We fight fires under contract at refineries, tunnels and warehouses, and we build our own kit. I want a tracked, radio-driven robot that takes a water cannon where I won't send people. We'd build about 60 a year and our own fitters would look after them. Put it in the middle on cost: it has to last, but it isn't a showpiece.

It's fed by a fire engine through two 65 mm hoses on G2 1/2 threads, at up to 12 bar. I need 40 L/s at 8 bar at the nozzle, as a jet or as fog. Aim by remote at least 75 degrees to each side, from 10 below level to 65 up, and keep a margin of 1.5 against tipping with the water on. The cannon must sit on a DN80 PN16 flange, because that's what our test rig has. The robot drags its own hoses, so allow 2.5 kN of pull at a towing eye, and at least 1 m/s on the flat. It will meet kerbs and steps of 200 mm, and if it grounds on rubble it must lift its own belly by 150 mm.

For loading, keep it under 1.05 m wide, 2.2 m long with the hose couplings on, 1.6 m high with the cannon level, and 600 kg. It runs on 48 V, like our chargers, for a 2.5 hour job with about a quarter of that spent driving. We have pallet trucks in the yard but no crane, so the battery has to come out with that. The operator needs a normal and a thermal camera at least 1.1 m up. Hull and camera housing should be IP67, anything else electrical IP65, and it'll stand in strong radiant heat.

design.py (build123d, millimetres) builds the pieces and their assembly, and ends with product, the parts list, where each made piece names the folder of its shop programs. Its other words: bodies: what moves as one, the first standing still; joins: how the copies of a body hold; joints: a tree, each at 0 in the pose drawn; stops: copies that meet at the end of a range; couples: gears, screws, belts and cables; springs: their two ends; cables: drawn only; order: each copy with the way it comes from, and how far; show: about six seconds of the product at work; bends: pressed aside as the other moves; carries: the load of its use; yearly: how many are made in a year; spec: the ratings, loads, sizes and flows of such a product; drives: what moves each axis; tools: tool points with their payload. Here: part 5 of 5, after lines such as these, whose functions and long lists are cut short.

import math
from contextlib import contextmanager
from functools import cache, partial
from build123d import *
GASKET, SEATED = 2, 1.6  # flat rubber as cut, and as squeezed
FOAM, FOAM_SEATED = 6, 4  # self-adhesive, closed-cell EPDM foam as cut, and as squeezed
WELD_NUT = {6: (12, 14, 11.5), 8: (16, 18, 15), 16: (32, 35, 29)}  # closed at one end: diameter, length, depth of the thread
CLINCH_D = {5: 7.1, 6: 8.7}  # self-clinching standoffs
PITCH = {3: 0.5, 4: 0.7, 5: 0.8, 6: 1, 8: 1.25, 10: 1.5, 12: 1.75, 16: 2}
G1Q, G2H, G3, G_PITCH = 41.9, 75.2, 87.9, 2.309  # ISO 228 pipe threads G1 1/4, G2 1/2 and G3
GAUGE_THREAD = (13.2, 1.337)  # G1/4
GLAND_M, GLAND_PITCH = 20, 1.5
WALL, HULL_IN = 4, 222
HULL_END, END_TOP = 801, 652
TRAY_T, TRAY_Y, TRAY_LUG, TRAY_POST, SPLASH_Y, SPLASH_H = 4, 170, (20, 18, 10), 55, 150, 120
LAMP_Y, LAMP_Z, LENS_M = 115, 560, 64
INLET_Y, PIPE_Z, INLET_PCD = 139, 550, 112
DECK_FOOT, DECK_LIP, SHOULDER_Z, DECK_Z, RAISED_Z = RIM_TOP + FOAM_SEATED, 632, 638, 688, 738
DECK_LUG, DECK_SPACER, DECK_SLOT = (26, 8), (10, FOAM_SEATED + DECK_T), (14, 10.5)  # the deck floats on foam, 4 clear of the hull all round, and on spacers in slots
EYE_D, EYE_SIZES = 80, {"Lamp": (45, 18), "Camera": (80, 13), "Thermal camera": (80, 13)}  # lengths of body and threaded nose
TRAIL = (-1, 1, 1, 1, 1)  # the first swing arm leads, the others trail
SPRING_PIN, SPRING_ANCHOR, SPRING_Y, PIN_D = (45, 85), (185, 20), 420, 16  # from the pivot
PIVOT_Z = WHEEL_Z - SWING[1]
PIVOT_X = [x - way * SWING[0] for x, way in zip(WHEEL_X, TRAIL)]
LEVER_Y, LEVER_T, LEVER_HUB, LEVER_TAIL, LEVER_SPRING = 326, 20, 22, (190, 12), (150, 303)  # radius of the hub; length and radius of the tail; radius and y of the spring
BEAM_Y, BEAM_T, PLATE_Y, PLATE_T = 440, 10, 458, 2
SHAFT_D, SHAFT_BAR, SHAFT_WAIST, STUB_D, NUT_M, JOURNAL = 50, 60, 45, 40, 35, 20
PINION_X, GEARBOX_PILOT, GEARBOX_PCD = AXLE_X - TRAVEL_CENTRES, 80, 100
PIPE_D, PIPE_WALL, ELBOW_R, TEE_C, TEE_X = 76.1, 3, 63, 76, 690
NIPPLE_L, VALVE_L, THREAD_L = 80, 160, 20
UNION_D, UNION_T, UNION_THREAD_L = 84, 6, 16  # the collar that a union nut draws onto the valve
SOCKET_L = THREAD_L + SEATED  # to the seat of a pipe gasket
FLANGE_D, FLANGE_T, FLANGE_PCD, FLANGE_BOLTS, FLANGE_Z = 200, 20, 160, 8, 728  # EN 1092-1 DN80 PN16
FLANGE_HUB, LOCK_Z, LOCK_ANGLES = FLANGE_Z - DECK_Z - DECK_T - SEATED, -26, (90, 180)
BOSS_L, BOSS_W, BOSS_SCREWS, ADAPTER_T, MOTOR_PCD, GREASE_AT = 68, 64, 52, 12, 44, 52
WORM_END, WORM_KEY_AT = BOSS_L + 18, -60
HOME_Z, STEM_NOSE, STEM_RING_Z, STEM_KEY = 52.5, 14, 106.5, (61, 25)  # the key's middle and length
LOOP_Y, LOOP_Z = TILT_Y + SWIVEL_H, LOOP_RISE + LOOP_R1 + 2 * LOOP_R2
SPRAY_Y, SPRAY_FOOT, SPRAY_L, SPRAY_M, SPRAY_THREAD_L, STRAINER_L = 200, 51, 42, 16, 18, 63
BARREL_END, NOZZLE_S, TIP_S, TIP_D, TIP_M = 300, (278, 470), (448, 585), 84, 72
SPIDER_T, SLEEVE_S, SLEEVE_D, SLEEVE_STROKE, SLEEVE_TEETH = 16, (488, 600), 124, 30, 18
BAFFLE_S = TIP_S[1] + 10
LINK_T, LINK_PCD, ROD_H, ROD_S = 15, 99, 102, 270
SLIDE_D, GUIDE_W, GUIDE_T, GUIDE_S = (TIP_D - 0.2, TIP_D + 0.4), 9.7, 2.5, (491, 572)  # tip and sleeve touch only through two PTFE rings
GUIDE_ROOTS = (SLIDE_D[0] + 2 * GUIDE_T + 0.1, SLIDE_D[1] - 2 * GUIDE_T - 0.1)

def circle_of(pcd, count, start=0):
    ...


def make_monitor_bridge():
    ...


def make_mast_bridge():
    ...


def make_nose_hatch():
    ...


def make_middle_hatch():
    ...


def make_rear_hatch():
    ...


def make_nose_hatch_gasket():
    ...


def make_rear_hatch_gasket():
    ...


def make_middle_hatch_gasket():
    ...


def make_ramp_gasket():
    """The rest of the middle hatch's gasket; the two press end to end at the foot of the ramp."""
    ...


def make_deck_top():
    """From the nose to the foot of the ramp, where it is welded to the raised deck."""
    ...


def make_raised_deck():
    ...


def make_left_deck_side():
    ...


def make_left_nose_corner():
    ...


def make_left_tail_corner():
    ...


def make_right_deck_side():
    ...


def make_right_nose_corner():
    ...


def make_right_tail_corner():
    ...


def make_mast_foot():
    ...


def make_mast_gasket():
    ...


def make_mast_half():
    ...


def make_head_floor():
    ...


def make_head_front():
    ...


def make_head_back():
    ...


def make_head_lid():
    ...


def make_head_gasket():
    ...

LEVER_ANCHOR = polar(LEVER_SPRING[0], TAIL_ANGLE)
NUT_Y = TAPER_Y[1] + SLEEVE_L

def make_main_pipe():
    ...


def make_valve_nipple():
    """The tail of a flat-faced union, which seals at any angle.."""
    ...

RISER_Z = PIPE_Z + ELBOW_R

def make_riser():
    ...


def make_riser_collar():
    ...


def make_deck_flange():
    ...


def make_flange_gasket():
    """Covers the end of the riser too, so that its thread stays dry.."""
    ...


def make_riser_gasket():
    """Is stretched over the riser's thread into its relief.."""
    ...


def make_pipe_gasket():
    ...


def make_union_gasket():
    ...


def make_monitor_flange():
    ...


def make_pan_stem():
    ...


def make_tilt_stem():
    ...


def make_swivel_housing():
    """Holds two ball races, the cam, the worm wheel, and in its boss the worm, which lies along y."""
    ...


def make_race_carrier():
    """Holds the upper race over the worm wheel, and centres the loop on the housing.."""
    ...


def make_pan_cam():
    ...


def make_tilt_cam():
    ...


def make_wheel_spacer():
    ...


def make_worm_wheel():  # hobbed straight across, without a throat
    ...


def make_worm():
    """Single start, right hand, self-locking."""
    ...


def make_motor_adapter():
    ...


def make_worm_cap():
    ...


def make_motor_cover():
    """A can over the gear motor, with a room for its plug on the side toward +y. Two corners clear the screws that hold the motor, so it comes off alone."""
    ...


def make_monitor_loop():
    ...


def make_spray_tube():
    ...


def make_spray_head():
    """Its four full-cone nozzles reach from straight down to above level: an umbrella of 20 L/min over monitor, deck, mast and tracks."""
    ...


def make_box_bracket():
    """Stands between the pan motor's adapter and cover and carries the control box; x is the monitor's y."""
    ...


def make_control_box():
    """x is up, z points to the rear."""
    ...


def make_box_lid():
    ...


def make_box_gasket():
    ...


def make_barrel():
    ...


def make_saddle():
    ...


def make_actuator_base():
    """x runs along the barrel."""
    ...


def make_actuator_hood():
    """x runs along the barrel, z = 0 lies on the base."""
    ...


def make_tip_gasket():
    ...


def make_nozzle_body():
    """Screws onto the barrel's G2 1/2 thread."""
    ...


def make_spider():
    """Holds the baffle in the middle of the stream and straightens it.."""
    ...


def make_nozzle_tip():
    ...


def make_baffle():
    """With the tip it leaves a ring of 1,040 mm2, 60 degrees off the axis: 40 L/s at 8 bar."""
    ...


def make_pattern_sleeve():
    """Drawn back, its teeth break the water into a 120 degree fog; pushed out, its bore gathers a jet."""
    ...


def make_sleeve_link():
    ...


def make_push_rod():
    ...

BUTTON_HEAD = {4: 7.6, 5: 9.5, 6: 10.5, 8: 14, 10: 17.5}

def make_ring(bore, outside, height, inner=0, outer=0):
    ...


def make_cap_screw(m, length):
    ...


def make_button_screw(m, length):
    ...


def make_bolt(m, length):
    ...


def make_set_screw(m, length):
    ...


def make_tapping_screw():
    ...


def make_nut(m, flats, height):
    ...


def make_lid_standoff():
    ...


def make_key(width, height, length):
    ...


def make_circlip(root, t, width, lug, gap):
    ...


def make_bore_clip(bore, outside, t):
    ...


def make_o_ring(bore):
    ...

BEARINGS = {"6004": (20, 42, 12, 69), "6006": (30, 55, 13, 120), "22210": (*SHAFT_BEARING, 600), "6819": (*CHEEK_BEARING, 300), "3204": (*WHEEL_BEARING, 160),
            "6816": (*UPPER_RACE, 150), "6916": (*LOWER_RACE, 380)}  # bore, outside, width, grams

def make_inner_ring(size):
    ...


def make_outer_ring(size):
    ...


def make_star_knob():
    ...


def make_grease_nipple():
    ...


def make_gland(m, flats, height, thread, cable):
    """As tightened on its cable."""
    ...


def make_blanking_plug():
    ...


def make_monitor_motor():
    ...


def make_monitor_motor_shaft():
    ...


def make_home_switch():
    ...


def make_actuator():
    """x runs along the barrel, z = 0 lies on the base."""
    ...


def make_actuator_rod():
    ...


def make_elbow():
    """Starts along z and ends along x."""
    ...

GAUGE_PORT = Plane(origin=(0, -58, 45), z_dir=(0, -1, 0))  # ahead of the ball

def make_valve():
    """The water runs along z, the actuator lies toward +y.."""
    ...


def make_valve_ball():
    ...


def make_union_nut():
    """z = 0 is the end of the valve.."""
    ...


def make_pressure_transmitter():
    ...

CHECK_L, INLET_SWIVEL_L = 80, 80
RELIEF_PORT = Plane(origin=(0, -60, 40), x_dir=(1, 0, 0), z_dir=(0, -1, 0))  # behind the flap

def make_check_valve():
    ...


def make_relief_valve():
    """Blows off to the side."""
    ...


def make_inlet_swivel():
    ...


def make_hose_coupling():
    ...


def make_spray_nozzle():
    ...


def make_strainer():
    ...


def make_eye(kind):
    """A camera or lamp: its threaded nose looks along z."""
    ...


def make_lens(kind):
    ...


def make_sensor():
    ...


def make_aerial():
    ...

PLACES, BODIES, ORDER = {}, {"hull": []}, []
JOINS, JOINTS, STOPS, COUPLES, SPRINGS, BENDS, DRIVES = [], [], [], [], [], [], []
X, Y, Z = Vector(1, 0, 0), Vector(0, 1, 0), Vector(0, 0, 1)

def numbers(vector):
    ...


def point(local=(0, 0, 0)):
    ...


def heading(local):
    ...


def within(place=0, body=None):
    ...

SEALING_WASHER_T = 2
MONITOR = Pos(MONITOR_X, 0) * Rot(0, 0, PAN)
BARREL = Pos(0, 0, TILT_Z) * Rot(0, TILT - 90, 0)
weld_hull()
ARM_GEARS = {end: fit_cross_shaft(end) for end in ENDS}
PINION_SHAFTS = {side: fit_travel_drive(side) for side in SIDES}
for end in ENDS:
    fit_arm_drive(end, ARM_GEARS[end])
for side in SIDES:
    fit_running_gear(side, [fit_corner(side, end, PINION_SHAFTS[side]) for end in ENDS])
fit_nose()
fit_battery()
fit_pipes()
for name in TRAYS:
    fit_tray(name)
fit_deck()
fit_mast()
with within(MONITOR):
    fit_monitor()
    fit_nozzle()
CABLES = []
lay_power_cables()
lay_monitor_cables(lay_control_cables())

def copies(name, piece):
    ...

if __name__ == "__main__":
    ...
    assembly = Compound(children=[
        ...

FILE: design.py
        *copies("Main pipe", make_main_pipe()),  # Main pipe
        *copies("Valve nipple", make_valve_nipple()),  # Valve nipple
        *copies("Union nut", make_union_nut()),  # Union nut
        *copies("Union gasket", make_union_gasket()),  # Union gasket
        *copies("Pressure transmitter", make_pressure_transmitter()),  # Pressure transmitter
        *copies("Valve", make_valve()),  # Valve
        *copies("Valve ball", make_valve_ball()),  # Valve ball
        *copies("Pipe gasket", make_pipe_gasket()),  # Pipe gasket
        *copies("Riser", make_riser()),  # Riser
        *copies("Riser collar", make_riser_collar()),  # Riser collar
        *copies("Sealing screw M8x16", make_button_screw(8, 16)),  # Sealing screw M8x16
        *copies("Check valve", make_check_valve()),  # Check valve
        *copies("Relief valve", make_relief_valve()),  # Relief valve
        *copies("Inlet swivel", make_inlet_swivel()),  # Inlet swivel
        *copies("Hose coupling", make_hose_coupling()),  # Hose coupling
        *copies("Monitor bridge", make_monitor_bridge()),  # Monitor bridge
        *copies("Mast bridge", make_mast_bridge()),  # Mast bridge
        *copies("Clinch standoff M6x10", make_ring(6, CLINCH_D[6], 10)),  # Clinch standoff M6x10
        *copies("Deck top", make_deck_top()),  # Deck top
        *copies("Raised deck", make_raised_deck()),  # Raised deck
        *copies("Left deck side", make_left_deck_side()),  # Left deck side
        *copies("Left nose corner", make_left_nose_corner()),  # Left nose corner
        *copies("Left tail corner", make_left_tail_corner()),  # Left tail corner
        *copies("Aerial", make_aerial()),  # Aerial
        *copies("Aerial nut", make_nut(16, 20, 3)),  # Aerial nut
        *copies("Right deck side", make_right_deck_side()),  # Right deck side
        *copies("Right nose corner", make_right_nose_corner()),  # Right nose corner
        *copies("Right tail corner", make_right_tail_corner()),  # Right tail corner
        *copies("Mast gasket", make_mast_gasket()),  # Mast gasket
        *copies("Clinch standoff M5x6", make_ring(5, CLINCH_D[5], 6)),  # Clinch standoff M5x6
        *copies("Nose hatch gasket", make_nose_hatch_gasket()),  # Nose hatch gasket
        *copies("Middle hatch gasket", make_middle_hatch_gasket()),  # Middle hatch gasket
        *copies("Rear hatch gasket", make_rear_hatch_gasket()),  # Rear hatch gasket
        *copies("Ramp gasket", make_ramp_gasket()),  # Ramp gasket
        *copies("Gland M20", make_gland(GLAND_M, 24, 24, 7, 10.4)),  # Gland M20
        *copies("Gland nut", make_nut(GLAND_M, 24, 3)),  # Gland nut
        *copies("Sealing screw M6x12", make_button_screw(6, 12)),  # Sealing screw M6x12
        *copies("Nose hatch", make_nose_hatch()),  # Nose hatch
        *copies("Sealing screw M5x10", make_button_screw(5, 10)),  # Sealing screw M5x10
        *copies("Middle hatch", make_middle_hatch()),  # Middle hatch
        *copies("Rear hatch", make_rear_hatch()),  # Rear hatch
        *copies("Deck spacer", make_ring(6.4, *DECK_SPACER)),  # Deck spacer
        *copies("Sealing washer M6", make_ring(6.4, 19, SEALING_WASHER_T)),  # Sealing washer M6
        *copies("Sealing washer M8", make_ring(8.4, 22, SEALING_WASHER_T)),  # Sealing washer M8
        *copies("Button screw M8x20", make_button_screw(8, 20)),  # Button screw M8x20
        *copies("Riser gasket", make_riser_gasket()),  # Riser gasket
        *copies("Deck flange", make_deck_flange()),  # Deck flange
        *copies("Set screw M8x12", make_set_screw(8, 12)),  # Set screw M8x12
        *copies("Flange gasket", make_flange_gasket()),  # Flange gasket
        *copies("Mast foot", make_mast_foot()),  # Mast foot
        *copies("Mast half", make_mast_half()),  # Mast half
        *copies("Head floor", make_head_floor()),  # Head floor
        *copies("Head front", make_head_front()),  # Head front
        *copies("Head back", make_head_back()),  # Head back
        *copies("Thermal camera", make_eye("Thermal camera")),  # Thermal camera
        *copies("Thermal camera lens", make_lens("Thermal camera")),  # Thermal camera lens
        *copies("Camera", make_eye("Camera")),  # Camera
        *copies("Camera lens", make_lens("Camera")),  # Camera lens
        *copies("Gas sensor", make_sensor()),  # Gas sensor
        *copies("Lid standoff", make_lid_standoff()),  # Lid standoff
        *copies("Sealing screw M5x12", make_button_screw(5, 12)),  # Sealing screw M5x12
        *copies("Head lid", make_head_lid()),  # Head lid
        *copies("Head gasket", make_head_gasket()),  # Head gasket
        *copies("Monitor flange", make_monitor_flange()),  # Monitor flange
        *copies("Pan stem", make_pan_stem()),  # Pan stem
        *copies("Bolt M16x40", make_bolt(16, 40)),  # Bolt M16x40
        *copies("Swivel housing", make_swivel_housing()),  # Swivel housing
        *copies("Bearing 6916 inner ring", make_inner_ring("6916")),  # Bearing 6916 inner ring
        *copies("Bearing 6916 outer ring", make_outer_ring("6916")),  # Bearing 6916 outer ring
        *copies("Snap ring 110", make_bore_clip(106, 113, 2.5)),  # Snap ring 110
        *copies("Key 6x6x25", make_key(6, 6, STEM_KEY[1])),  # Key 6x6x25
        *copies("Pan cam", make_pan_cam()),  # Pan cam
        *copies("Tilt cam", make_tilt_cam()),  # Tilt cam
        *copies("Race carrier", make_race_carrier()),  # Race carrier
        *copies("Bearing 6816 inner ring", make_inner_ring("6816")),  # Bearing 6816 inner ring
        *copies("Bearing 6816 outer ring", make_outer_ring("6816")),  # Bearing 6816 outer ring
        *copies("Wheel spacer", make_wheel_spacer()),  # Wheel spacer
        *copies("Worm wheel", make_worm_wheel()),  # Worm wheel
        *copies("Circlip 80", make_circlip(76.5, 2.5, 7.4, 8.6, 10)),  # Circlip 80
        *copies("O-ring 74", make_o_ring(74)),  # O-ring 74
        *copies("Home switch", make_home_switch()),  # Home switch
        *copies("Thin nut M8x1", make_nut(8, 13, 4)),  # Thin nut M8x1
        *copies("Worm", make_worm()),  # Worm
        *copies("Bearing 6004 inner ring", make_inner_ring("6004")),  # Bearing 6004 inner ring
        *copies("Bearing 6004 outer ring", make_outer_ring("6004")),  # Bearing 6004 outer ring
        *copies("Worm cap", make_worm_cap()),  # Worm cap
        *copies("Cap screw M5x12", make_cap_screw(5, 12)),  # Cap screw M5x12
        *copies("Star knob", make_star_knob()),  # Star knob
        *copies("Thin nut M8", make_nut(8, 13, 4)),  # Thin nut M8
        *copies("Pan motor", make_monitor_motor()),  # Pan motor
        *copies("Pan motor shaft", make_monitor_motor_shaft()),  # Pan motor shaft
        *copies("Key 4x4x16", make_key(4, 4, 16)),  # Key 4x4x16
        *copies("Motor adapter", make_motor_adapter()),  # Motor adapter
        *copies("Cap screw M5x16", make_cap_screw(5, 16)),  # Cap screw M5x16
        *copies("Grease nipple", make_grease_nipple()),  # Grease nipple
        *copies("Monitor loop", make_monitor_loop()),  # Monitor loop
        *copies("Cap screw M6x25", make_cap_screw(6, 25)),  # Cap screw M6x25
        *copies("Tilt stem", make_tilt_stem()),  # Tilt stem
        *copies("Barrel elbow", make_elbow()),  # Barrel elbow
        *copies("Barrel", make_barrel()),  # Barrel
        *copies("Saddle", make_saddle()),  # Saddle
        *copies("Actuator base", make_actuator_base()),  # Actuator base
        *copies("Tilt motor", make_monitor_motor()),  # Tilt motor
        *copies("Tilt motor shaft", make_monitor_motor_shaft()),  # Tilt motor shaft
        *copies("Cap screw M5x20", make_cap_screw(5, 20)),  # Cap screw M5x20
        *copies("Motor cover", make_motor_cover()),  # Motor cover
        *copies("Blanking plug", make_blanking_plug()),  # Blanking plug
        *copies("Cap screw M5x25", make_cap_screw(5, 25)),  # Cap screw M5x25
        *copies("Spray tube", make_spray_tube()),  # Spray tube
        *copies("Spray head", make_spray_head()),  # Spray head
        *copies("Spray nozzle", make_spray_nozzle()),  # Spray nozzle
        *copies("Strainer", make_strainer()),  # Strainer
        *copies("Box bracket", make_box_bracket()),  # Box bracket
        *copies("Control box", make_control_box()),  # Control box
        *copies("Gland M12", make_gland(12, 14, 19, 6, 4.4)),  # Gland M12
        *copies("Box lid", make_box_lid()),  # Box lid
        *copies("Box gasket", make_box_gasket()),  # Box gasket
        *copies("Lid spacer", make_ring(4.3, 8, FOAM_SEATED)),  # Lid spacer
        *copies("Cap screw M4x16", make_cap_screw(4, 16)),  # Cap screw M4x16
        *copies("Cap screw M5x30", make_cap_screw(5, 30)),  # Cap screw M5x30
        *copies("Cap screw M5x35", make_cap_screw(5, 35)),  # Cap screw M5x35
        *copies("Actuator", make_actuator()),  # Actuator
        *copies("Actuator rod", make_actuator_rod()),  # Actuator rod
        *copies("Cap screw M5x10", make_cap_screw(5, 10)),  # Cap screw M5x10
        *copies("Actuator hood", make_actuator_hood()),  # Actuator hood
        *copies("Tapping screw", make_tapping_screw()),  # Tapping screw
        *copies("Push rod", make_push_rod()),  # Push rod
        *copies("Nozzle body", make_nozzle_body()),  # Nozzle body
        *copies("Nozzle tip", make_nozzle_tip()),  # Nozzle tip
        *copies("O-ring 78", make_o_ring(78)),  # O-ring 78
        *copies("Tip gasket", make_tip_gasket()),  # Tip gasket
        *copies("Spider", make_spider()),  # Spider
        *copies("Baffle", make_baffle()),  # Baffle
        *copies("Pattern sleeve", make_pattern_sleeve()),  # Pattern sleeve
        *copies("Sleeve link", make_sleeve_link()),  # Sleeve link
        *copies("Tip guide ring", make_bore_clip(GUIDE_ROOTS[1], GUIDE_ROOTS[1] + 2 * GUIDE_T, GUIDE_W - 0.2)),  # Tip guide ring
        *copies("Sleeve guide ring", make_bore_clip(GUIDE_ROOTS[0] - 2 * GUIDE_T, GUIDE_ROOTS[0], GUIDE_W - 0.2)),  # Sleeve guide ring
        *copies("Button screw M8x25", make_button_screw(8, 25)),  # Button screw M8x25
    ])


# ---------------------------------------------------------------- the product

def thread(d, pitch, start, end, male=False, at=(0, 0)):
    return {"male": male, "d": d, "pitch": pitch, "from": [*at, start], "to": [*at, end]}


def holes(points, m, start, end):
    return [thread(m, PITCH[m], start, end, at=numbers(p)) for p in points]


STEEL, ALLOY, STAINLESS = "mild steel S235", "alloy steel 42CrMo4", "stainless steel 304"
ALUMINIUM, ALUMINIUM_SHEET = "aluminium 6061-T6", "aluminium 5052-H32"
RED, BLUE, GREY, LIGHT, BLACK = "#b8102c paint", "#485b70 paint", "#77787c paint", "#b4bcc6 paint", "#1b1b1d paint"
ANODISED = "#1c1c1e anodised"

MADE = {  # material and finish: pieces
    (STEEL, GREY): ["Hull floor", "Front wall", "Rear wall", "Front bulkhead", "Bulkhead", "Drive plate", "Drive shelf", "Corner post"],
    ("structural steel S355", BLUE): ["Left hull side", "Right hull side", "Side doubler"],
    (STEEL, BLUE): ["Pinion boss", "Sponson", "Sponson end", "Hull rim", "Deck lug", "Tray lug"],
    (STEEL, BLACK): ["Monitor bridge"],
    (STAINLESS, BLACK): ["Roller axle", "Lever axle"],
    ("wear steel 450 HB", BLACK): ["Arm plate"],
    (ALLOY, BLACK): ["Arm boss"],
    (ALUMINIUM_SHEET, RED): ["Deck top", "Raised deck", "Left deck side", "Right deck side", "Left nose corner", "Right nose corner", "Left tail corner", "Right tail corner",
                             "Mast foot", "Mast half", "Head floor", "Head front", "Head back", "Head lid", "Worm cap", "Nose hatch", "Middle hatch", "Rear hatch"],
    (ALUMINIUM_SHEET, GREY): ["Belly plate"],
    (ALUMINIUM_SHEET, BLUE): ["Side plate"],
    (ALUMINIUM_SHEET, LIGHT): ["Front panel", "Box lid"],
    (ALUMINIUM_SHEET, BLACK): ["Arm cheek"],
    (ALUMINIUM_SHEET, "aluminium"): ["Nose tray", "Rear tray", "Mast bridge"],
    (ALUMINIUM, RED): ["Track beam", "Swivel housing", "Motor adapter", "Box bracket"],
    (ALUMINIUM, LIGHT): ["Control box"],
    (ALUMINIUM, ANODISED): ["Swing arm", "Road wheel", "Sprocket rim", "Root pulley", "Tip wheel", "Gear case", "Gear case lid", "Bearing housing", "Pinion housing",
                            "Cheek ring", "Tension lever", "Nozzle body", "Pattern sleeve", "Push rod", "Spray head"],
    (ALUMINIUM, "aluminium"): ["Bezel", "Nozzle tip", "Spider", "Sleeve link", "Race carrier", "Wheel spacer", "Cone spacer"],
    ("aluminium 7075-T6", ANODISED): ["Sprocket", "Track hub"],
    ("aluminium A356", RED): ["Monitor loop"],
    (ALLOY, "blackened steel"): ["Cross shaft", "Pinion shaft", "Travel gear", "Travel pinion"],
    ("case-hardening steel 16MnCr5", "blackened steel"): ["Arm gear", "Arm pinion"],
    (ALLOY, "zinc steel"): ["Spring pin"],
    ("steel C45", "zinc steel"): ["Pivot pin", "Tip axle", "Spring anchor"],
    (STEEL, "zinc steel"): ["Pan cam", "Tilt cam"],
    ("stainless steel 420", "ground steel"): ["Worm", "Seal sleeve"],
    ("phosphor bronze", "bronze"): ["Worm wheel"],
    (STAINLESS, "stainless steel"): ["Inlet flange", "Main pipe", "Valve nipple", "Riser", "Riser collar", "Baffle", "Tension pin", "Spray tube"],
    (STAINLESS, RED): ["Deck flange", "Monitor flange", "Pan stem", "Tilt stem", "Barrel", "Saddle", "Actuator base"],
    ("acetal (POM)", "black plastic"): ["Top roller"],
    ("HDPE", "black plastic"): ["Arm core"],
    ("PA12", RED): ["Motor cover", "Actuator hood"],
    ("rubber EPDM", "black rubber"): ["Flange gasket", "Riser gasket", "Pipe gasket", "Union gasket", "Tip gasket", "Eye gasket"],
    ("foam", "black rubber"): ["Rim gasket", "Corner gasket", "Lip gasket", "Lug pad", "Belly gasket", "Nose hatch gasket", "Middle hatch gasket", "Rear hatch gasket", "Ramp gasket", "Mast gasket", "Head gasket", "Box gasket"],  # closed-cell EPDM
    ("rubber NR", "black rubber"): ["Tyre"],
    ("FR4", "green"): ["Driver board"],
}
THREADS = {  # those that the lathe cuts, and those in which two made pieces meet
    "Bezel": [thread(LENS_M, 1, 9, 0)],
    "Spring anchor": [thread(PIN_D, 1.5, BEAM_T + 1, 3, True)],
    "Track beam": [thread(PIN_D, 1.5, BEAM_T, 0, at=(x + way * SPRING_ANCHOR[0], PIVOT_Z + SPRING_ANCHOR[1])) for x, way in zip(PIVOT_X, TRAIL)],
    "Tension lever": [thread(PIN_D, 1.5, LEVER_T / 2, -LEVER_T / 2, at=numbers(LEVER_ANCHOR))],
    "Cross shaft": [thread(NUT_M, 1.5, way * (NUT_Y + 9.5), way * NUT_Y, True) for way in (-1, 1)],
    "Inlet flange": [thread(G2H, G_PITCH, 0, SOCKET_L - 5)],
    "Worm": [thread(8, 1.25, WORM_END, WORM_END - 15)],
    "Riser": [thread(G3, G_PITCH, FLANGE_Z - RISER_Z, DECK_Z + 6 - RISER_Z, True)],
    "Deck flange": [thread(G3, G_PITCH, 0, 4 - FLANGE_HUB)],
    "Monitor loop": [thread(SPRAY_M, 1.5, LOOP_Z + SPRAY_FOOT, LOOP_Z + SPRAY_FOOT - SPRAY_THREAD_L - 1, at=(0, -SPRAY_Y))],
    "Spray tube": [thread(SPRAY_M, 1.5, -SPRAY_THREAD_L, -3, True), thread(SPRAY_M, 1.5, SPRAY_L + SPRAY_THREAD_L, SPRAY_L + 3, True)],
    "Spray head": [thread(SPRAY_M, 1.5, 0, SPRAY_THREAD_L + 3)],
    "Barrel": [thread(G2H, G_PITCH, BARREL_END - ELBOW_R, BARREL_END - ELBOW_R - THREAD_L - 1, True)],
    "Nozzle body": [thread(G2H, G_PITCH, 0, BARREL_END + SEATED - 5 - NOZZLE_S[0]), thread(TIP_M, 1.5, NOZZLE_S[1] - NOZZLE_S[0], TIP_S[0] + 4 - NOZZLE_S[0])],
    "Nozzle tip": [thread(TIP_M, 1.5, 0, NOZZLE_S[1] + SEATED - 3 - TIP_S[0], True)],
    "Spider": [thread(10, 1.5, SPIDER_T, 0)],
    "Baffle": [thread(10, 1.5, -SPIDER_T, -3, True)],
    "Push rod": [thread(8, 1.25, -12, -3, True)],
}


def unit(label, material, finish, grams, *threads, **words):
    return {"bought": label, "material": material, "finish": finish, "grams": grams, **({"threads": list(threads)} if threads else {}), **words}


def pipe_thread(start, end, male=False):
    return thread(G2H, G_PITCH, start, end, male)


def side_thread(d, pitch, plane, depth):
    return {"male": False, "d": d, "pitch": pitch, "from": numbers(plane.origin), "to": numbers(plane.offset(-depth).origin)}


STANDARDS = {"Cap screw": "ISO4762", "Button screw": "ISO7380", "Countersunk screw": "ISO10642", "Set screw": "ISO4026", "Bolt": "ISO4017", "Nut": "ISO4032", "Thin nut": "ISO4035", "Nylon nut": "ISO7040", "Washer": "ISO7089", "Clinch standoff": "STANDOFF"}
DARK_SCREWS = ("Button screw M6x20",)
SEALING_SCREWS = [(5, 10), (5, 12), (6, 8), (6, 12), (8, 16), (8, 20)]
WET_BEARINGS = ("6004", "6006")
BEARING_KINDS = {"22210": "spherical roller bearing 22210 C3", "3204": "ball bearing 3204-2RS C3"}
TRAVEL_UNIT = "brushless servo gear motor 48 V 2 kW 3000 rpm with spring brake and encoder, right-angle planetary gearbox 20:1"
ARM_UNIT = "brushless servo gear motor 48 V 750 W 3000 rpm with spring brake and encoder, worm reducer 30:1, planetary gearbox 30:1, 1050 N m, splined output ISO 14 8 x 36 x 40"
PAN_UNIT, TILT_UNIT = (f"planetary gear motor 56 mm, 24 V 2.4 A, {rating}, keyed shaft, encoder, IP65" for rating in ("230 rpm, 1.6 N m", "100 rpm, 3.5 N m"))
ACTUATOR_UNIT = "electric linear actuator 24 V, 500 N, 6 mm/s, stroke 30, foot mounted, with end switches and encoder, IP66"
VALVE_UNIT = "ball valve DN65, 16 bar, flat-faced G3 ends for unions, gauge port, with electric actuator, motor 24 V 30 W"
ENCODER_UNIT = "hollow shaft absolute encoder, bore 60, 24 V, with clamp ring"
TAPER_UNIT = "taper roller bearing 32008, 40 x 68 x 19"
EYES = {"Lamp": "LED flood lamp 24 V 20 W, IP67", "Camera": "video camera 24 V 3 W, IP67", "Thermal camera": "thermal camera 24 V 3 W, IP67"}
PANEL_THREAD = thread(22, 1.5, -16, 0, True)
BOUGHT = {
    **{name: {"bought": f"{standard} {name.split()[-1]}", **({} if name in DARK_SCREWS else {"finish": "zinc steel"})} for name in PLACES for kind, standard in STANDARDS.items() if name.rsplit(" ", 1)[0] == kind},
    **{name: unit(f"parallel key DIN6885 A {name[4:].replace('x', ' x ')}, steel C45", "steel C45", "bright steel", round(math.prod(map(int, name[4:].split("x"))) / 135)) for name in PLACES if name.startswith("Key")},
    **{f"Bearing {size} {ring} ring": unit(f"{BEARING_KINDS.get(size, f'ball bearing {size}-2RS')}, {bore} x {outside} x {width}", "stainless steel 440C" if size in WET_BEARINGS else "bearing steel 100Cr6", "ground steel", round(grams * share))
       for size, (bore, outside, width, grams) in BEARINGS.items() for ring, share in (("inner", 0.4), ("outer", 0.6))},
    **{f"Sealing screw M{m}x{length}": unit(f"sealing screw M{m}x{length}, button head with a captive O-ring", "stainless steel A2", "stainless steel", round((m * m * length + m * BUTTON_HEAD[m] ** 2 / 3) / 162, 1), thread(m, PITCH[m], 0, -length, True))
       for m, length in SEALING_SCREWS},
    **{f"Weld nut M{m}": unit(f"closed-end weld nut M{m}, {d} x {length}, unplated", STEEL, GREY, round((d * d * length - m * m * depth) / 162), thread(m, PITCH[m], 0, -depth)) for m, (d, length, depth) in WELD_NUT.items()},
    "Taper cup": unit(TAPER_UNIT, "bearing steel 100Cr6", "ground steel", 89),
    "Taper cone": unit(TAPER_UNIT, "bearing steel 100Cr6", "ground steel", 181),
    "Shaft seal": unit("rotary shaft seal 50 x 72 x 8, type AS, nbr", "rubber NBR", "black rubber", 26),
    "Case seal": unit("rotary shaft seal 110 x 130 x 8, type AS, nbr", "rubber NBR", "black rubber", 55),
    "Sealing cap": unit("rubber-covered end cap 55 x 8, nbr", "rubber NBR", "black rubber", 22),
    "Pinion bush": unit("wrapped composite bush 50 x 55 x 30", "mild steel strip with sintered bronze and PTFE lining", "tin-plated steel", 95),
    "Dowel": unit("hardened dowel pin 6 m6 x 16, steel, ISO 8734", "steel", "ground steel", 3.5),
    "Flanged bush": unit("flanged composite bush 20 x 23 x 11.5, flange 30", "mild steel strip with sintered bronze and PTFE lining", "tin-plated steel", 12),
    "Circlip 16": unit("shaft circlip DIN 471 16 x 1, groove 15.2 x 1.1", "spring steel", "blackened steel", 0.7),
    "Circlip 30": unit("shaft circlip DIN 471 30 x 1.5, groove 28.6 x 1.6", "spring steel", "blackened steel", 3.3),
    "Circlip 20": unit("shaft circlip DIN 471 20 x 1.2, groove 19 x 1.3", "spring steel", "blackened steel", 1.3),
    "Circlip 80": unit("shaft circlip DIN 471 80 x 2.5, groove 76.5 x 2.65", "spring steel", "blackened steel", 28),
    "Circlip 90": unit("shaft circlip DIN 471 90 x 3, groove 86.5 x 3.15", "spring steel", "blackened steel", 42),
    "Bore circlip 47": unit("bore circlip DIN 472 47 x 1.75, groove 49.5 x 1.85", "spring steel", "blackened steel", 6.5),
    "Snap ring 110": unit("bore circlip SB 110 x 2.5, groove 113 x 2.6", "spring steel", "blackened steel", 23),
    "O-ring 74": {"bought": "ORING 74x3.5"},
    "O-ring 78": {"bought": "ORING 78x3.5"},
    "Tapping screw": {"bought": "TAPPING 4.2x16"},
    "Shaft nut": unit("self-locking shaft nut M35x1.5, KM 7 size", "steel", "zinc steel", 53, thread(NUT_M, 1.5, 0, 8)),
    "Lock nut M16": unit("all-metal self-locking nut M16, DIN 980 V", "steel", "zinc steel", 31, thread(16, 2, 0, 16)),
    "Shoulder screw": unit("shoulder screw 20 x 60, M16, ISO 7379, 12.9", "alloy steel 12.9", "blackened steel", 248, thread(16, 2, -4.8, -22, True)),
    "Arm standoff": unit("male-female hexagon standoff M6 x 56 + 8, 10 across flats, steel", "steel", "blackened steel", 37, thread(6, 1, 0, -8, True), thread(6, 1, 56, 44)),
    "Tray standoff": unit("male-female hexagon standoff M6 x 55 + 8, 10 across flats, steel", "steel", "zinc steel", 36, thread(6, 1, 0, -8, True), thread(6, 1, TRAY_POST, TRAY_POST - 12)),
    "Lid standoff": unit("female hexagon standoff M5 x 118, 8 across flats, steel", "steel", "zinc steel", 48, thread(5, 0.8, 0, 10), thread(5, 0.8, 118, 108)),
    "Board standoff": unit("male-female hexagon standoff M3 x 8 + 5, 5.5 across flats, brass", "brass", "brass", 1.7, thread(3, 0.5, 0, -5, True), thread(3, 0.5, 8, 2)),
    "Plate spacer": unit("aluminium round spacer M6 x 8, plain, outside 12", "aluminium", "aluminium", 1.7),
    "Deck spacer": unit("aluminium round spacer M6 x 6, plain, outside 10", "aluminium", "aluminium", 0.8),
    **{f"Sealing washer M{m}": unit(f"sealing washer M{m}, outside {d}, with a bonded EPDM face", "stainless steel A2", "stainless steel", 3) for m, d in ((6, 19), (8, 22))},
    "Lid spacer": unit("aluminium round spacer M4 x 4, plain, outside 8", "aluminium", "aluminium", 0.4),
    "Spring": unit("extension spring, wire 6, outside 36, 17 coils, 29 N/mm, free length 130, swivel eyes", "spring steel", BLACK, 400),
    "Tension spring": unit("extension spring, wire 3.5, outside 34, 28 coils, 1.9 N/mm, free length 135, swivel eyes", "spring steel", BLACK, 230),
    "Eye bolt": unit("eye bolt DIN580 M16, 700 kg, steel C15E, zinc-plated", "forged steel C15E", "zinc steel", 273, thread(16, 2, -27, 0, True)),
    "Star knob": unit("star knob 40, M8x16 stud, DIN 6336", "pa6, glass-filled", "black plastic", 28, thread(8, 1.25, 0, -16, True)),
    "Grease nipple": unit("cone grease nipple M6 x 1, short", "steel", "zinc steel", 3, thread(6, 1, 0, -5.5, True)),
    "Gland M20": unit("brass cable gland M20 x 1.5, cable 7 to 13 mm, IP68", "brass", "nickel-plated", 47, thread(GLAND_M, GLAND_PITCH, 0, -7, True)),

    "Gland M12": unit("brass cable gland M12 x 1.5, cable 3 to 6.5 mm, IP68", "brass", "nickel-plated", 14, thread(12, GLAND_PITCH, 0, -6, True)),
    "Blanking plug": unit("blanking plug M20 x 1.5, IP68", "pa6", "black plastic", 3, thread(GLAND_M, GLAND_PITCH, 0, -6, True)),
    "Gland nut": unit("gland locknut M20 x 1.5", "brass", "nickel-plated", 4, thread(GLAND_M, GLAND_PITCH, 0, 3)),
    "Panel nut": unit("panel nut M22 x 1.5", "brass", "nickel-plated", 6, thread(22, 1.5, 0, 4)),
    "Aerial nut": unit("panel nut M16 x 1", "brass", "nickel-plated", 4, thread(16, 1, 0, 3)),
    "Main belt": unit("rubber track, toothed belt 150 wide, 60 drive lugs at 60 pitch, endless steel cord, flame-retardant", "rubber", "black rubber", 15000, flexible=True),
    "Arm belt": unit("treaded timing belt, round-tooth, 50 wide, 1696 long, 54 teeth, with a pin joint", "rubber", "black rubber", 1400, flexible=True),
    "Travel gear motor": unit(TRAVEL_UNIT, "steel and aluminium", BLACK, 15500, *holes(circle_of(GEARBOX_PCD, 4, 45), 10, HULL_IN, HULL_IN - 18)),
    "Travel output": unit(TRAVEL_UNIT, "steel C45", "steel", 360),
    "Arm gear motor": unit(ARM_UNIT, "steel and aluminium", BLACK, 20500),
    "Arm output": unit(ARM_UNIT, ALLOY, "steel", 1500),
    "Arm encoder": unit(ENCODER_UNIT, "aluminium", "aluminium", 380),
    "Arm encoder hub": unit(ENCODER_UNIT, "aluminium", "aluminium", 130),
    **{f"{name} motor": unit(label, "steel and zinc", "steel", 1500, *holes(circle_of(MOTOR_PCD, 4), 5, 0, -11)) for name, label in (("Pan", PAN_UNIT), ("Tilt", TILT_UNIT))},
    **{f"{name} motor shaft": unit(label, "steel C45", "steel", 45) for name, label in (("Pan", PAN_UNIT), ("Tilt", TILT_UNIT))},
    "Home switch": unit("inductive proximity switch M8, 24 V, IP67", "stainless steel", "stainless steel", 15, thread(8, 1, 9, -19, True)),
    "Actuator": unit(ACTUATOR_UNIT, "aluminium and zinc", "aluminium", 750),
    "Actuator rod": unit(ACTUATOR_UNIT, "stainless steel", "chrome", 150, thread(8, 1.25, ROD_S, ROD_S - 16)),
    **{name: unit("butt-weld elbow 90 degrees, EN 10253 type 2D, 76.1 x 3", STAINLESS, finish, 540) for name, finish in (("Elbow", "stainless steel"), ("Barrel elbow", RED))},
    "Tee": unit("butt-weld equal tee EN 10253, 76.1 x 3", STAINLESS, "stainless steel", 1000),
    "Valve": unit(VALVE_UNIT, STAINLESS, "stainless steel", 5200, *[thread(G3, G_PITCH, way * VALVE_L / 2, way * (VALVE_L / 2 - SOCKET_L), True) for way in (-1, 1)], side_thread(*GAUGE_THREAD, GAUGE_PORT, 15)),
    "Valve ball": unit(VALVE_UNIT, STAINLESS, "chrome", 900),
    "Union nut": unit("union nut G3", STAINLESS, "stainless steel", 520, thread(G3, G_PITCH, -UNION_THREAD_L, SEATED + UNION_T - 3)),
    "Pressure transmitter": unit("pressure transmitter 0 to 16 bar, 24 V, signal 0 to 10 V, G1/4 with sealing ring, IP67", STAINLESS, "stainless steel", 90, thread(*GAUGE_THREAD, 0, -12, True)),
    "Check valve": unit("flap check valve G2 1/2, male-female, 16 bar, with a side port behind the flap", "aluminium", "aluminium", 650, pipe_thread(0, -24, True), pipe_thread(CHECK_L, CHECK_L - SOCKET_L), side_thread(G1Q, G_PITCH, RELIEF_PORT, THREAD_L)),
    "Relief valve": unit("fire pump relief valve DN32, opens at 12 bar, body 16 bar, with a drain cock", "aluminium", "aluminium", 600, thread(G1Q, G_PITCH, 0, -16, True)),
    "Breather": unit("membrane breather M20 x 1.5 with sealing ring, 4 L/min at 7 kPa, IP68", "brass", "nickel-plated", 35, thread(GLAND_M, GLAND_PITCH, 0, -10, True)),
    "Drain valve": unit("non-return drain plug M20 x 1.5 with sealing ring, IP67", "brass", "nickel-plated", 35, thread(GLAND_M, GLAND_PITCH, 0, -10, True)),
    "Inlet swivel": unit("hose swivel G2 1/2, 16 bar", "brass", "brass", 2200, pipe_thread(0, -THREAD_L, True), pipe_thread(INLET_SWIVEL_L, INLET_SWIVEL_L + THREAD_L, True)),
    "Hose coupling": unit("fire hose quick coupling 65 mm, G2 1/2", "aluminium", "#3a3a3c paint", 750, pipe_thread(0, SOCKET_L)),
    "Spray nozzle": unit("full-cone spray nozzle M6, 120 degrees, 5 L/min at 8 bar", STAINLESS, "stainless steel", 4, thread(6, 1, 0, -6, True)),
    "Strainer": unit("in-line water strainer M16 x 1.5, mesh 0.5, 16 bar", STAINLESS, "stainless steel", 190, thread(SPRAY_M, 1.5, 0, SPRAY_THREAD_L + 2), thread(SPRAY_M, 1.5, STRAINER_L, STRAINER_L - SPRAY_THREAD_L - 2)),
    **{name: unit(f"split guide ring, bronze-filled PTFE, 9.7 x 2.5, for {use} of 84", "PTFE", "#6b5a3c plastic", 19) for name, use in (("Tip guide ring", "a bore"), ("Sleeve guide ring", "a rod"))},
    "Battery": unit("lithium iron phosphate battery pack 48 V 100 Ah, 200 A, with protection (BMS) and thermistor, sealed plugs, IP67", "cells in a steel case", BLACK, 45000),
    "Motor controller": unit("brushless motor controller 48 V 100 A, CAN, with brake output, encoder input and precharge", "aluminium", "aluminium", 900),
    "Converter": unit("DC-DC converter 48 V to 24 V 240 W, short-circuit proof, with input fuse and enable input", "aluminium", "aluminium", 420),
    "Inclinometer": unit("two-axis inclinometer 24 V 1 W, CAN", "aluminium", "aluminium", 110),
    "Control radio": unit("control radio receiver 24 V 2 W, CAN", "aluminium", "aluminium", 220),
    "Video radio": unit("video radio transmitter 24 V 8 W, two channels", "aluminium", "aluminium", 260),
    "Main fuse": unit("fuse 200 A 58 V in its holder", "pa6", "black plastic", 150),
    "Converter fuse": unit("fuse 15 A 58 V in its holder", "pa6", "black plastic", 40),
    "Contactor": unit("contactor 48 V 250 A, coil 24 V", "pa6", "black plastic", 450),
    "Distribution block": unit("two-pole distribution block 250 A, with branch fuses 2 x 80 A and 2 x 40 A, 58 V", "pa6", "grey plastic", 400),
    **{name: unit(label, "aluminium", BLACK, 320, thread(LENS_M, 1, 0, EYE_SIZES[name][1], True)) for name, label in EYES.items()},
    **{f"{name} lens": unit(label, "glass", "clear", 25) for name, label in EYES.items()},
    **{name: unit(f"{label}, M20 with sealing ring, IP67", "stainless steel", "stainless steel", 160, thread(GLAND_M, GLAND_PITCH, 0, -12, True))
       for name, label in (("Gas sensor", "gas and temperature sensor 24 V 1 W, CAN"), ("Leak sensor", "capacitive water level sensor 24 V 1 W"))},
    "Aerial": unit("whip aerial with M16 stud and sealing ring, IP67", "pa6, glass-filled", "black plastic", 180, thread(16, 1, 0, -14, True)),
    "Stop button": unit("emergency stop button 22 mm, 40 mm head, twist release, 2 NC 24 V 6 A, IP67", "pa6", "red plastic", 60, PANEL_THREAD),
    "Charging socket": unit("charging socket 58 V 30 A with cap, 22 mm, IP67", "pa6", "black plastic", 50, PANEL_THREAD),
    "Isolator": unit("battery isolator switch 48 V 250 A, 22 mm, IP67", "pa6", "red plastic", 150, PANEL_THREAD),
}

with within(MONITOR * BARREL):
    NOZZLE_FACE, NOZZLE_MOUTH, RECOIL = point((0, 0, BAFFLE_S)), point((22, 0, TIP_S[1] - 30)), heading(-Z)

product = {
    "name": "Tracked firefighting robot",
    "yearly": 60,
    "pieces": {**{name: {"folder": name.lower().replace(" ", "_"), "material": material, "finish": finish, **({"threads": THREADS[name]} if name in THREADS else {})}
                  for (material, finish), names in MADE.items() for name in names}, **BOUGHT},
    "bodies": BODIES,
    # Bolted flanges and threads that pass through the hull, the dry joints of the swivels and the threads of the spray tube are set with anaerobic sealant;
    "joins": JOINS,
    # The controller narrows these ranges by one another, simplified:
    # with the front arms raised and the nozzle under 5 degrees, pan keeps within 10 degrees of ahead, so that the nozzle clears them.
    # The valve opens only once the rear arms lie down, and they stay locked there until it shuts. The last move of the show, back to the pose as drawn, is without water.
    # Pan and tilt are driven to 2 degrees short of their stops.
    "joints": JOINTS,
    "stops": STOPS,
    "couples": COUPLES,
    "springs": SPRINGS,
    "bends": BENDS,
    "drives": DRIVES,
    # 48 V, 200 A: battery, main fuse, isolator, contactor, distribution block, on 35 mm2; the charging socket goes to the battery's own protected port.
    # 48 V from the block's fuses: the track controllers (80 A, 10 mm2; 47 A rated, 100 A for seconds) and the arm controllers (40 A, 6 mm2; 18 A rated). The cores of each lead are drawn as one cable
    # Each controller has a power lead, and a lead for brake and encoder, to its motor; those of the arms also read the encoder on their cross shaft.
    # The control converter feeds the hull board (4 A on its 8 A fuse) and the video radio, which feeds both cameras. Bus and sensors take their supply from the board, behind a 1 A fuse each.
    # Hull board, three bridges of 2.9 A: axis 1 valve (1.3 A), axis 2 both lamps (1.7 A), axis 3 the contactor's coil; sensor 1 water pressure; sensor 2 water in the hull, which shuts the valve and warns the operator.
    # Monitor board, fed with 24 V, 5 A and CAN by the link cable: axis 1 tilt, axis 2 sleeve, axis 3 pan, each with its encoder; sensor 1 and 2 the home switches; its link and bus plugs are spare.
    # Stop button: one contact lies in the contactor's coil, which cuts tracks and arms and lets their brakes fall in; the other in the monitor converter's enable input. The hull board then shuts the valve, as it does if the bus falls silent.
    # CAN, 125 kbit/s, ended by a resistor on each board, joins the link cable at its converter; from the hull board a spur runs to front arms, inclinometer, control radio, rear arms, both tracks and the gas sensor.
    # Each radio has a coaxial lead to its aerial.
    "cables": CABLES,
    "order": ORDER,
    "tools": [{"on": "Baffle-1", "at": NOZZLE_FACE, "payload_kg": 2}],  # the water in the barrel
    "carries": [{"on": ["Nozzle body-1"], "newtons": 1600, "way": RECOIL}],  # recoil of 40 L/s at 8 bar
    "show": [
        {"move": {"left track": 360, "right track": 360, "front arms": 65, "valve": 90}, "seconds": 1.5},
        {"move": {"rear arms": 100, "front arms": 100, "pan": 55, "tilt": 40}, "seconds": 1.5},
        {"move": {"valve": 0, "pan": -20, "tilt": 10, "sleeve": SLEEVE_STROKE}, "seconds": 1.5},
        {"move": {"front arms": 0, "rear arms": 0, "pan": 0, "tilt": 0, "sleeve": 0}, "seconds": 1.5},
    ],
    "spec": {
        "grams": 450000,
        "size": [None, 920, 1400],
        "volts": 48,
        "ip": 67,  # hull and mast; the monitor's drives are IP65
        "run_hours": 2.5,
        "loads": [{"in": "Monitor loop-1", "bar": 12}, {"on": "Eye bolt-1", "newtons": 2500, "way": [1, 0, 0]}],  # the highest inlet pressure; half the robot's weight in tow
        "flows": [{"of": "water", "bar": 8, "in": [HULL_END + WALL + CHECK_L + INLET_SWIVEL_L + 30, -INLET_Y, PIPE_Z], "out": NOZZLE_MOUTH, "open": {"valve": 0}, "shut": {"valve": 90}}],
    },
}
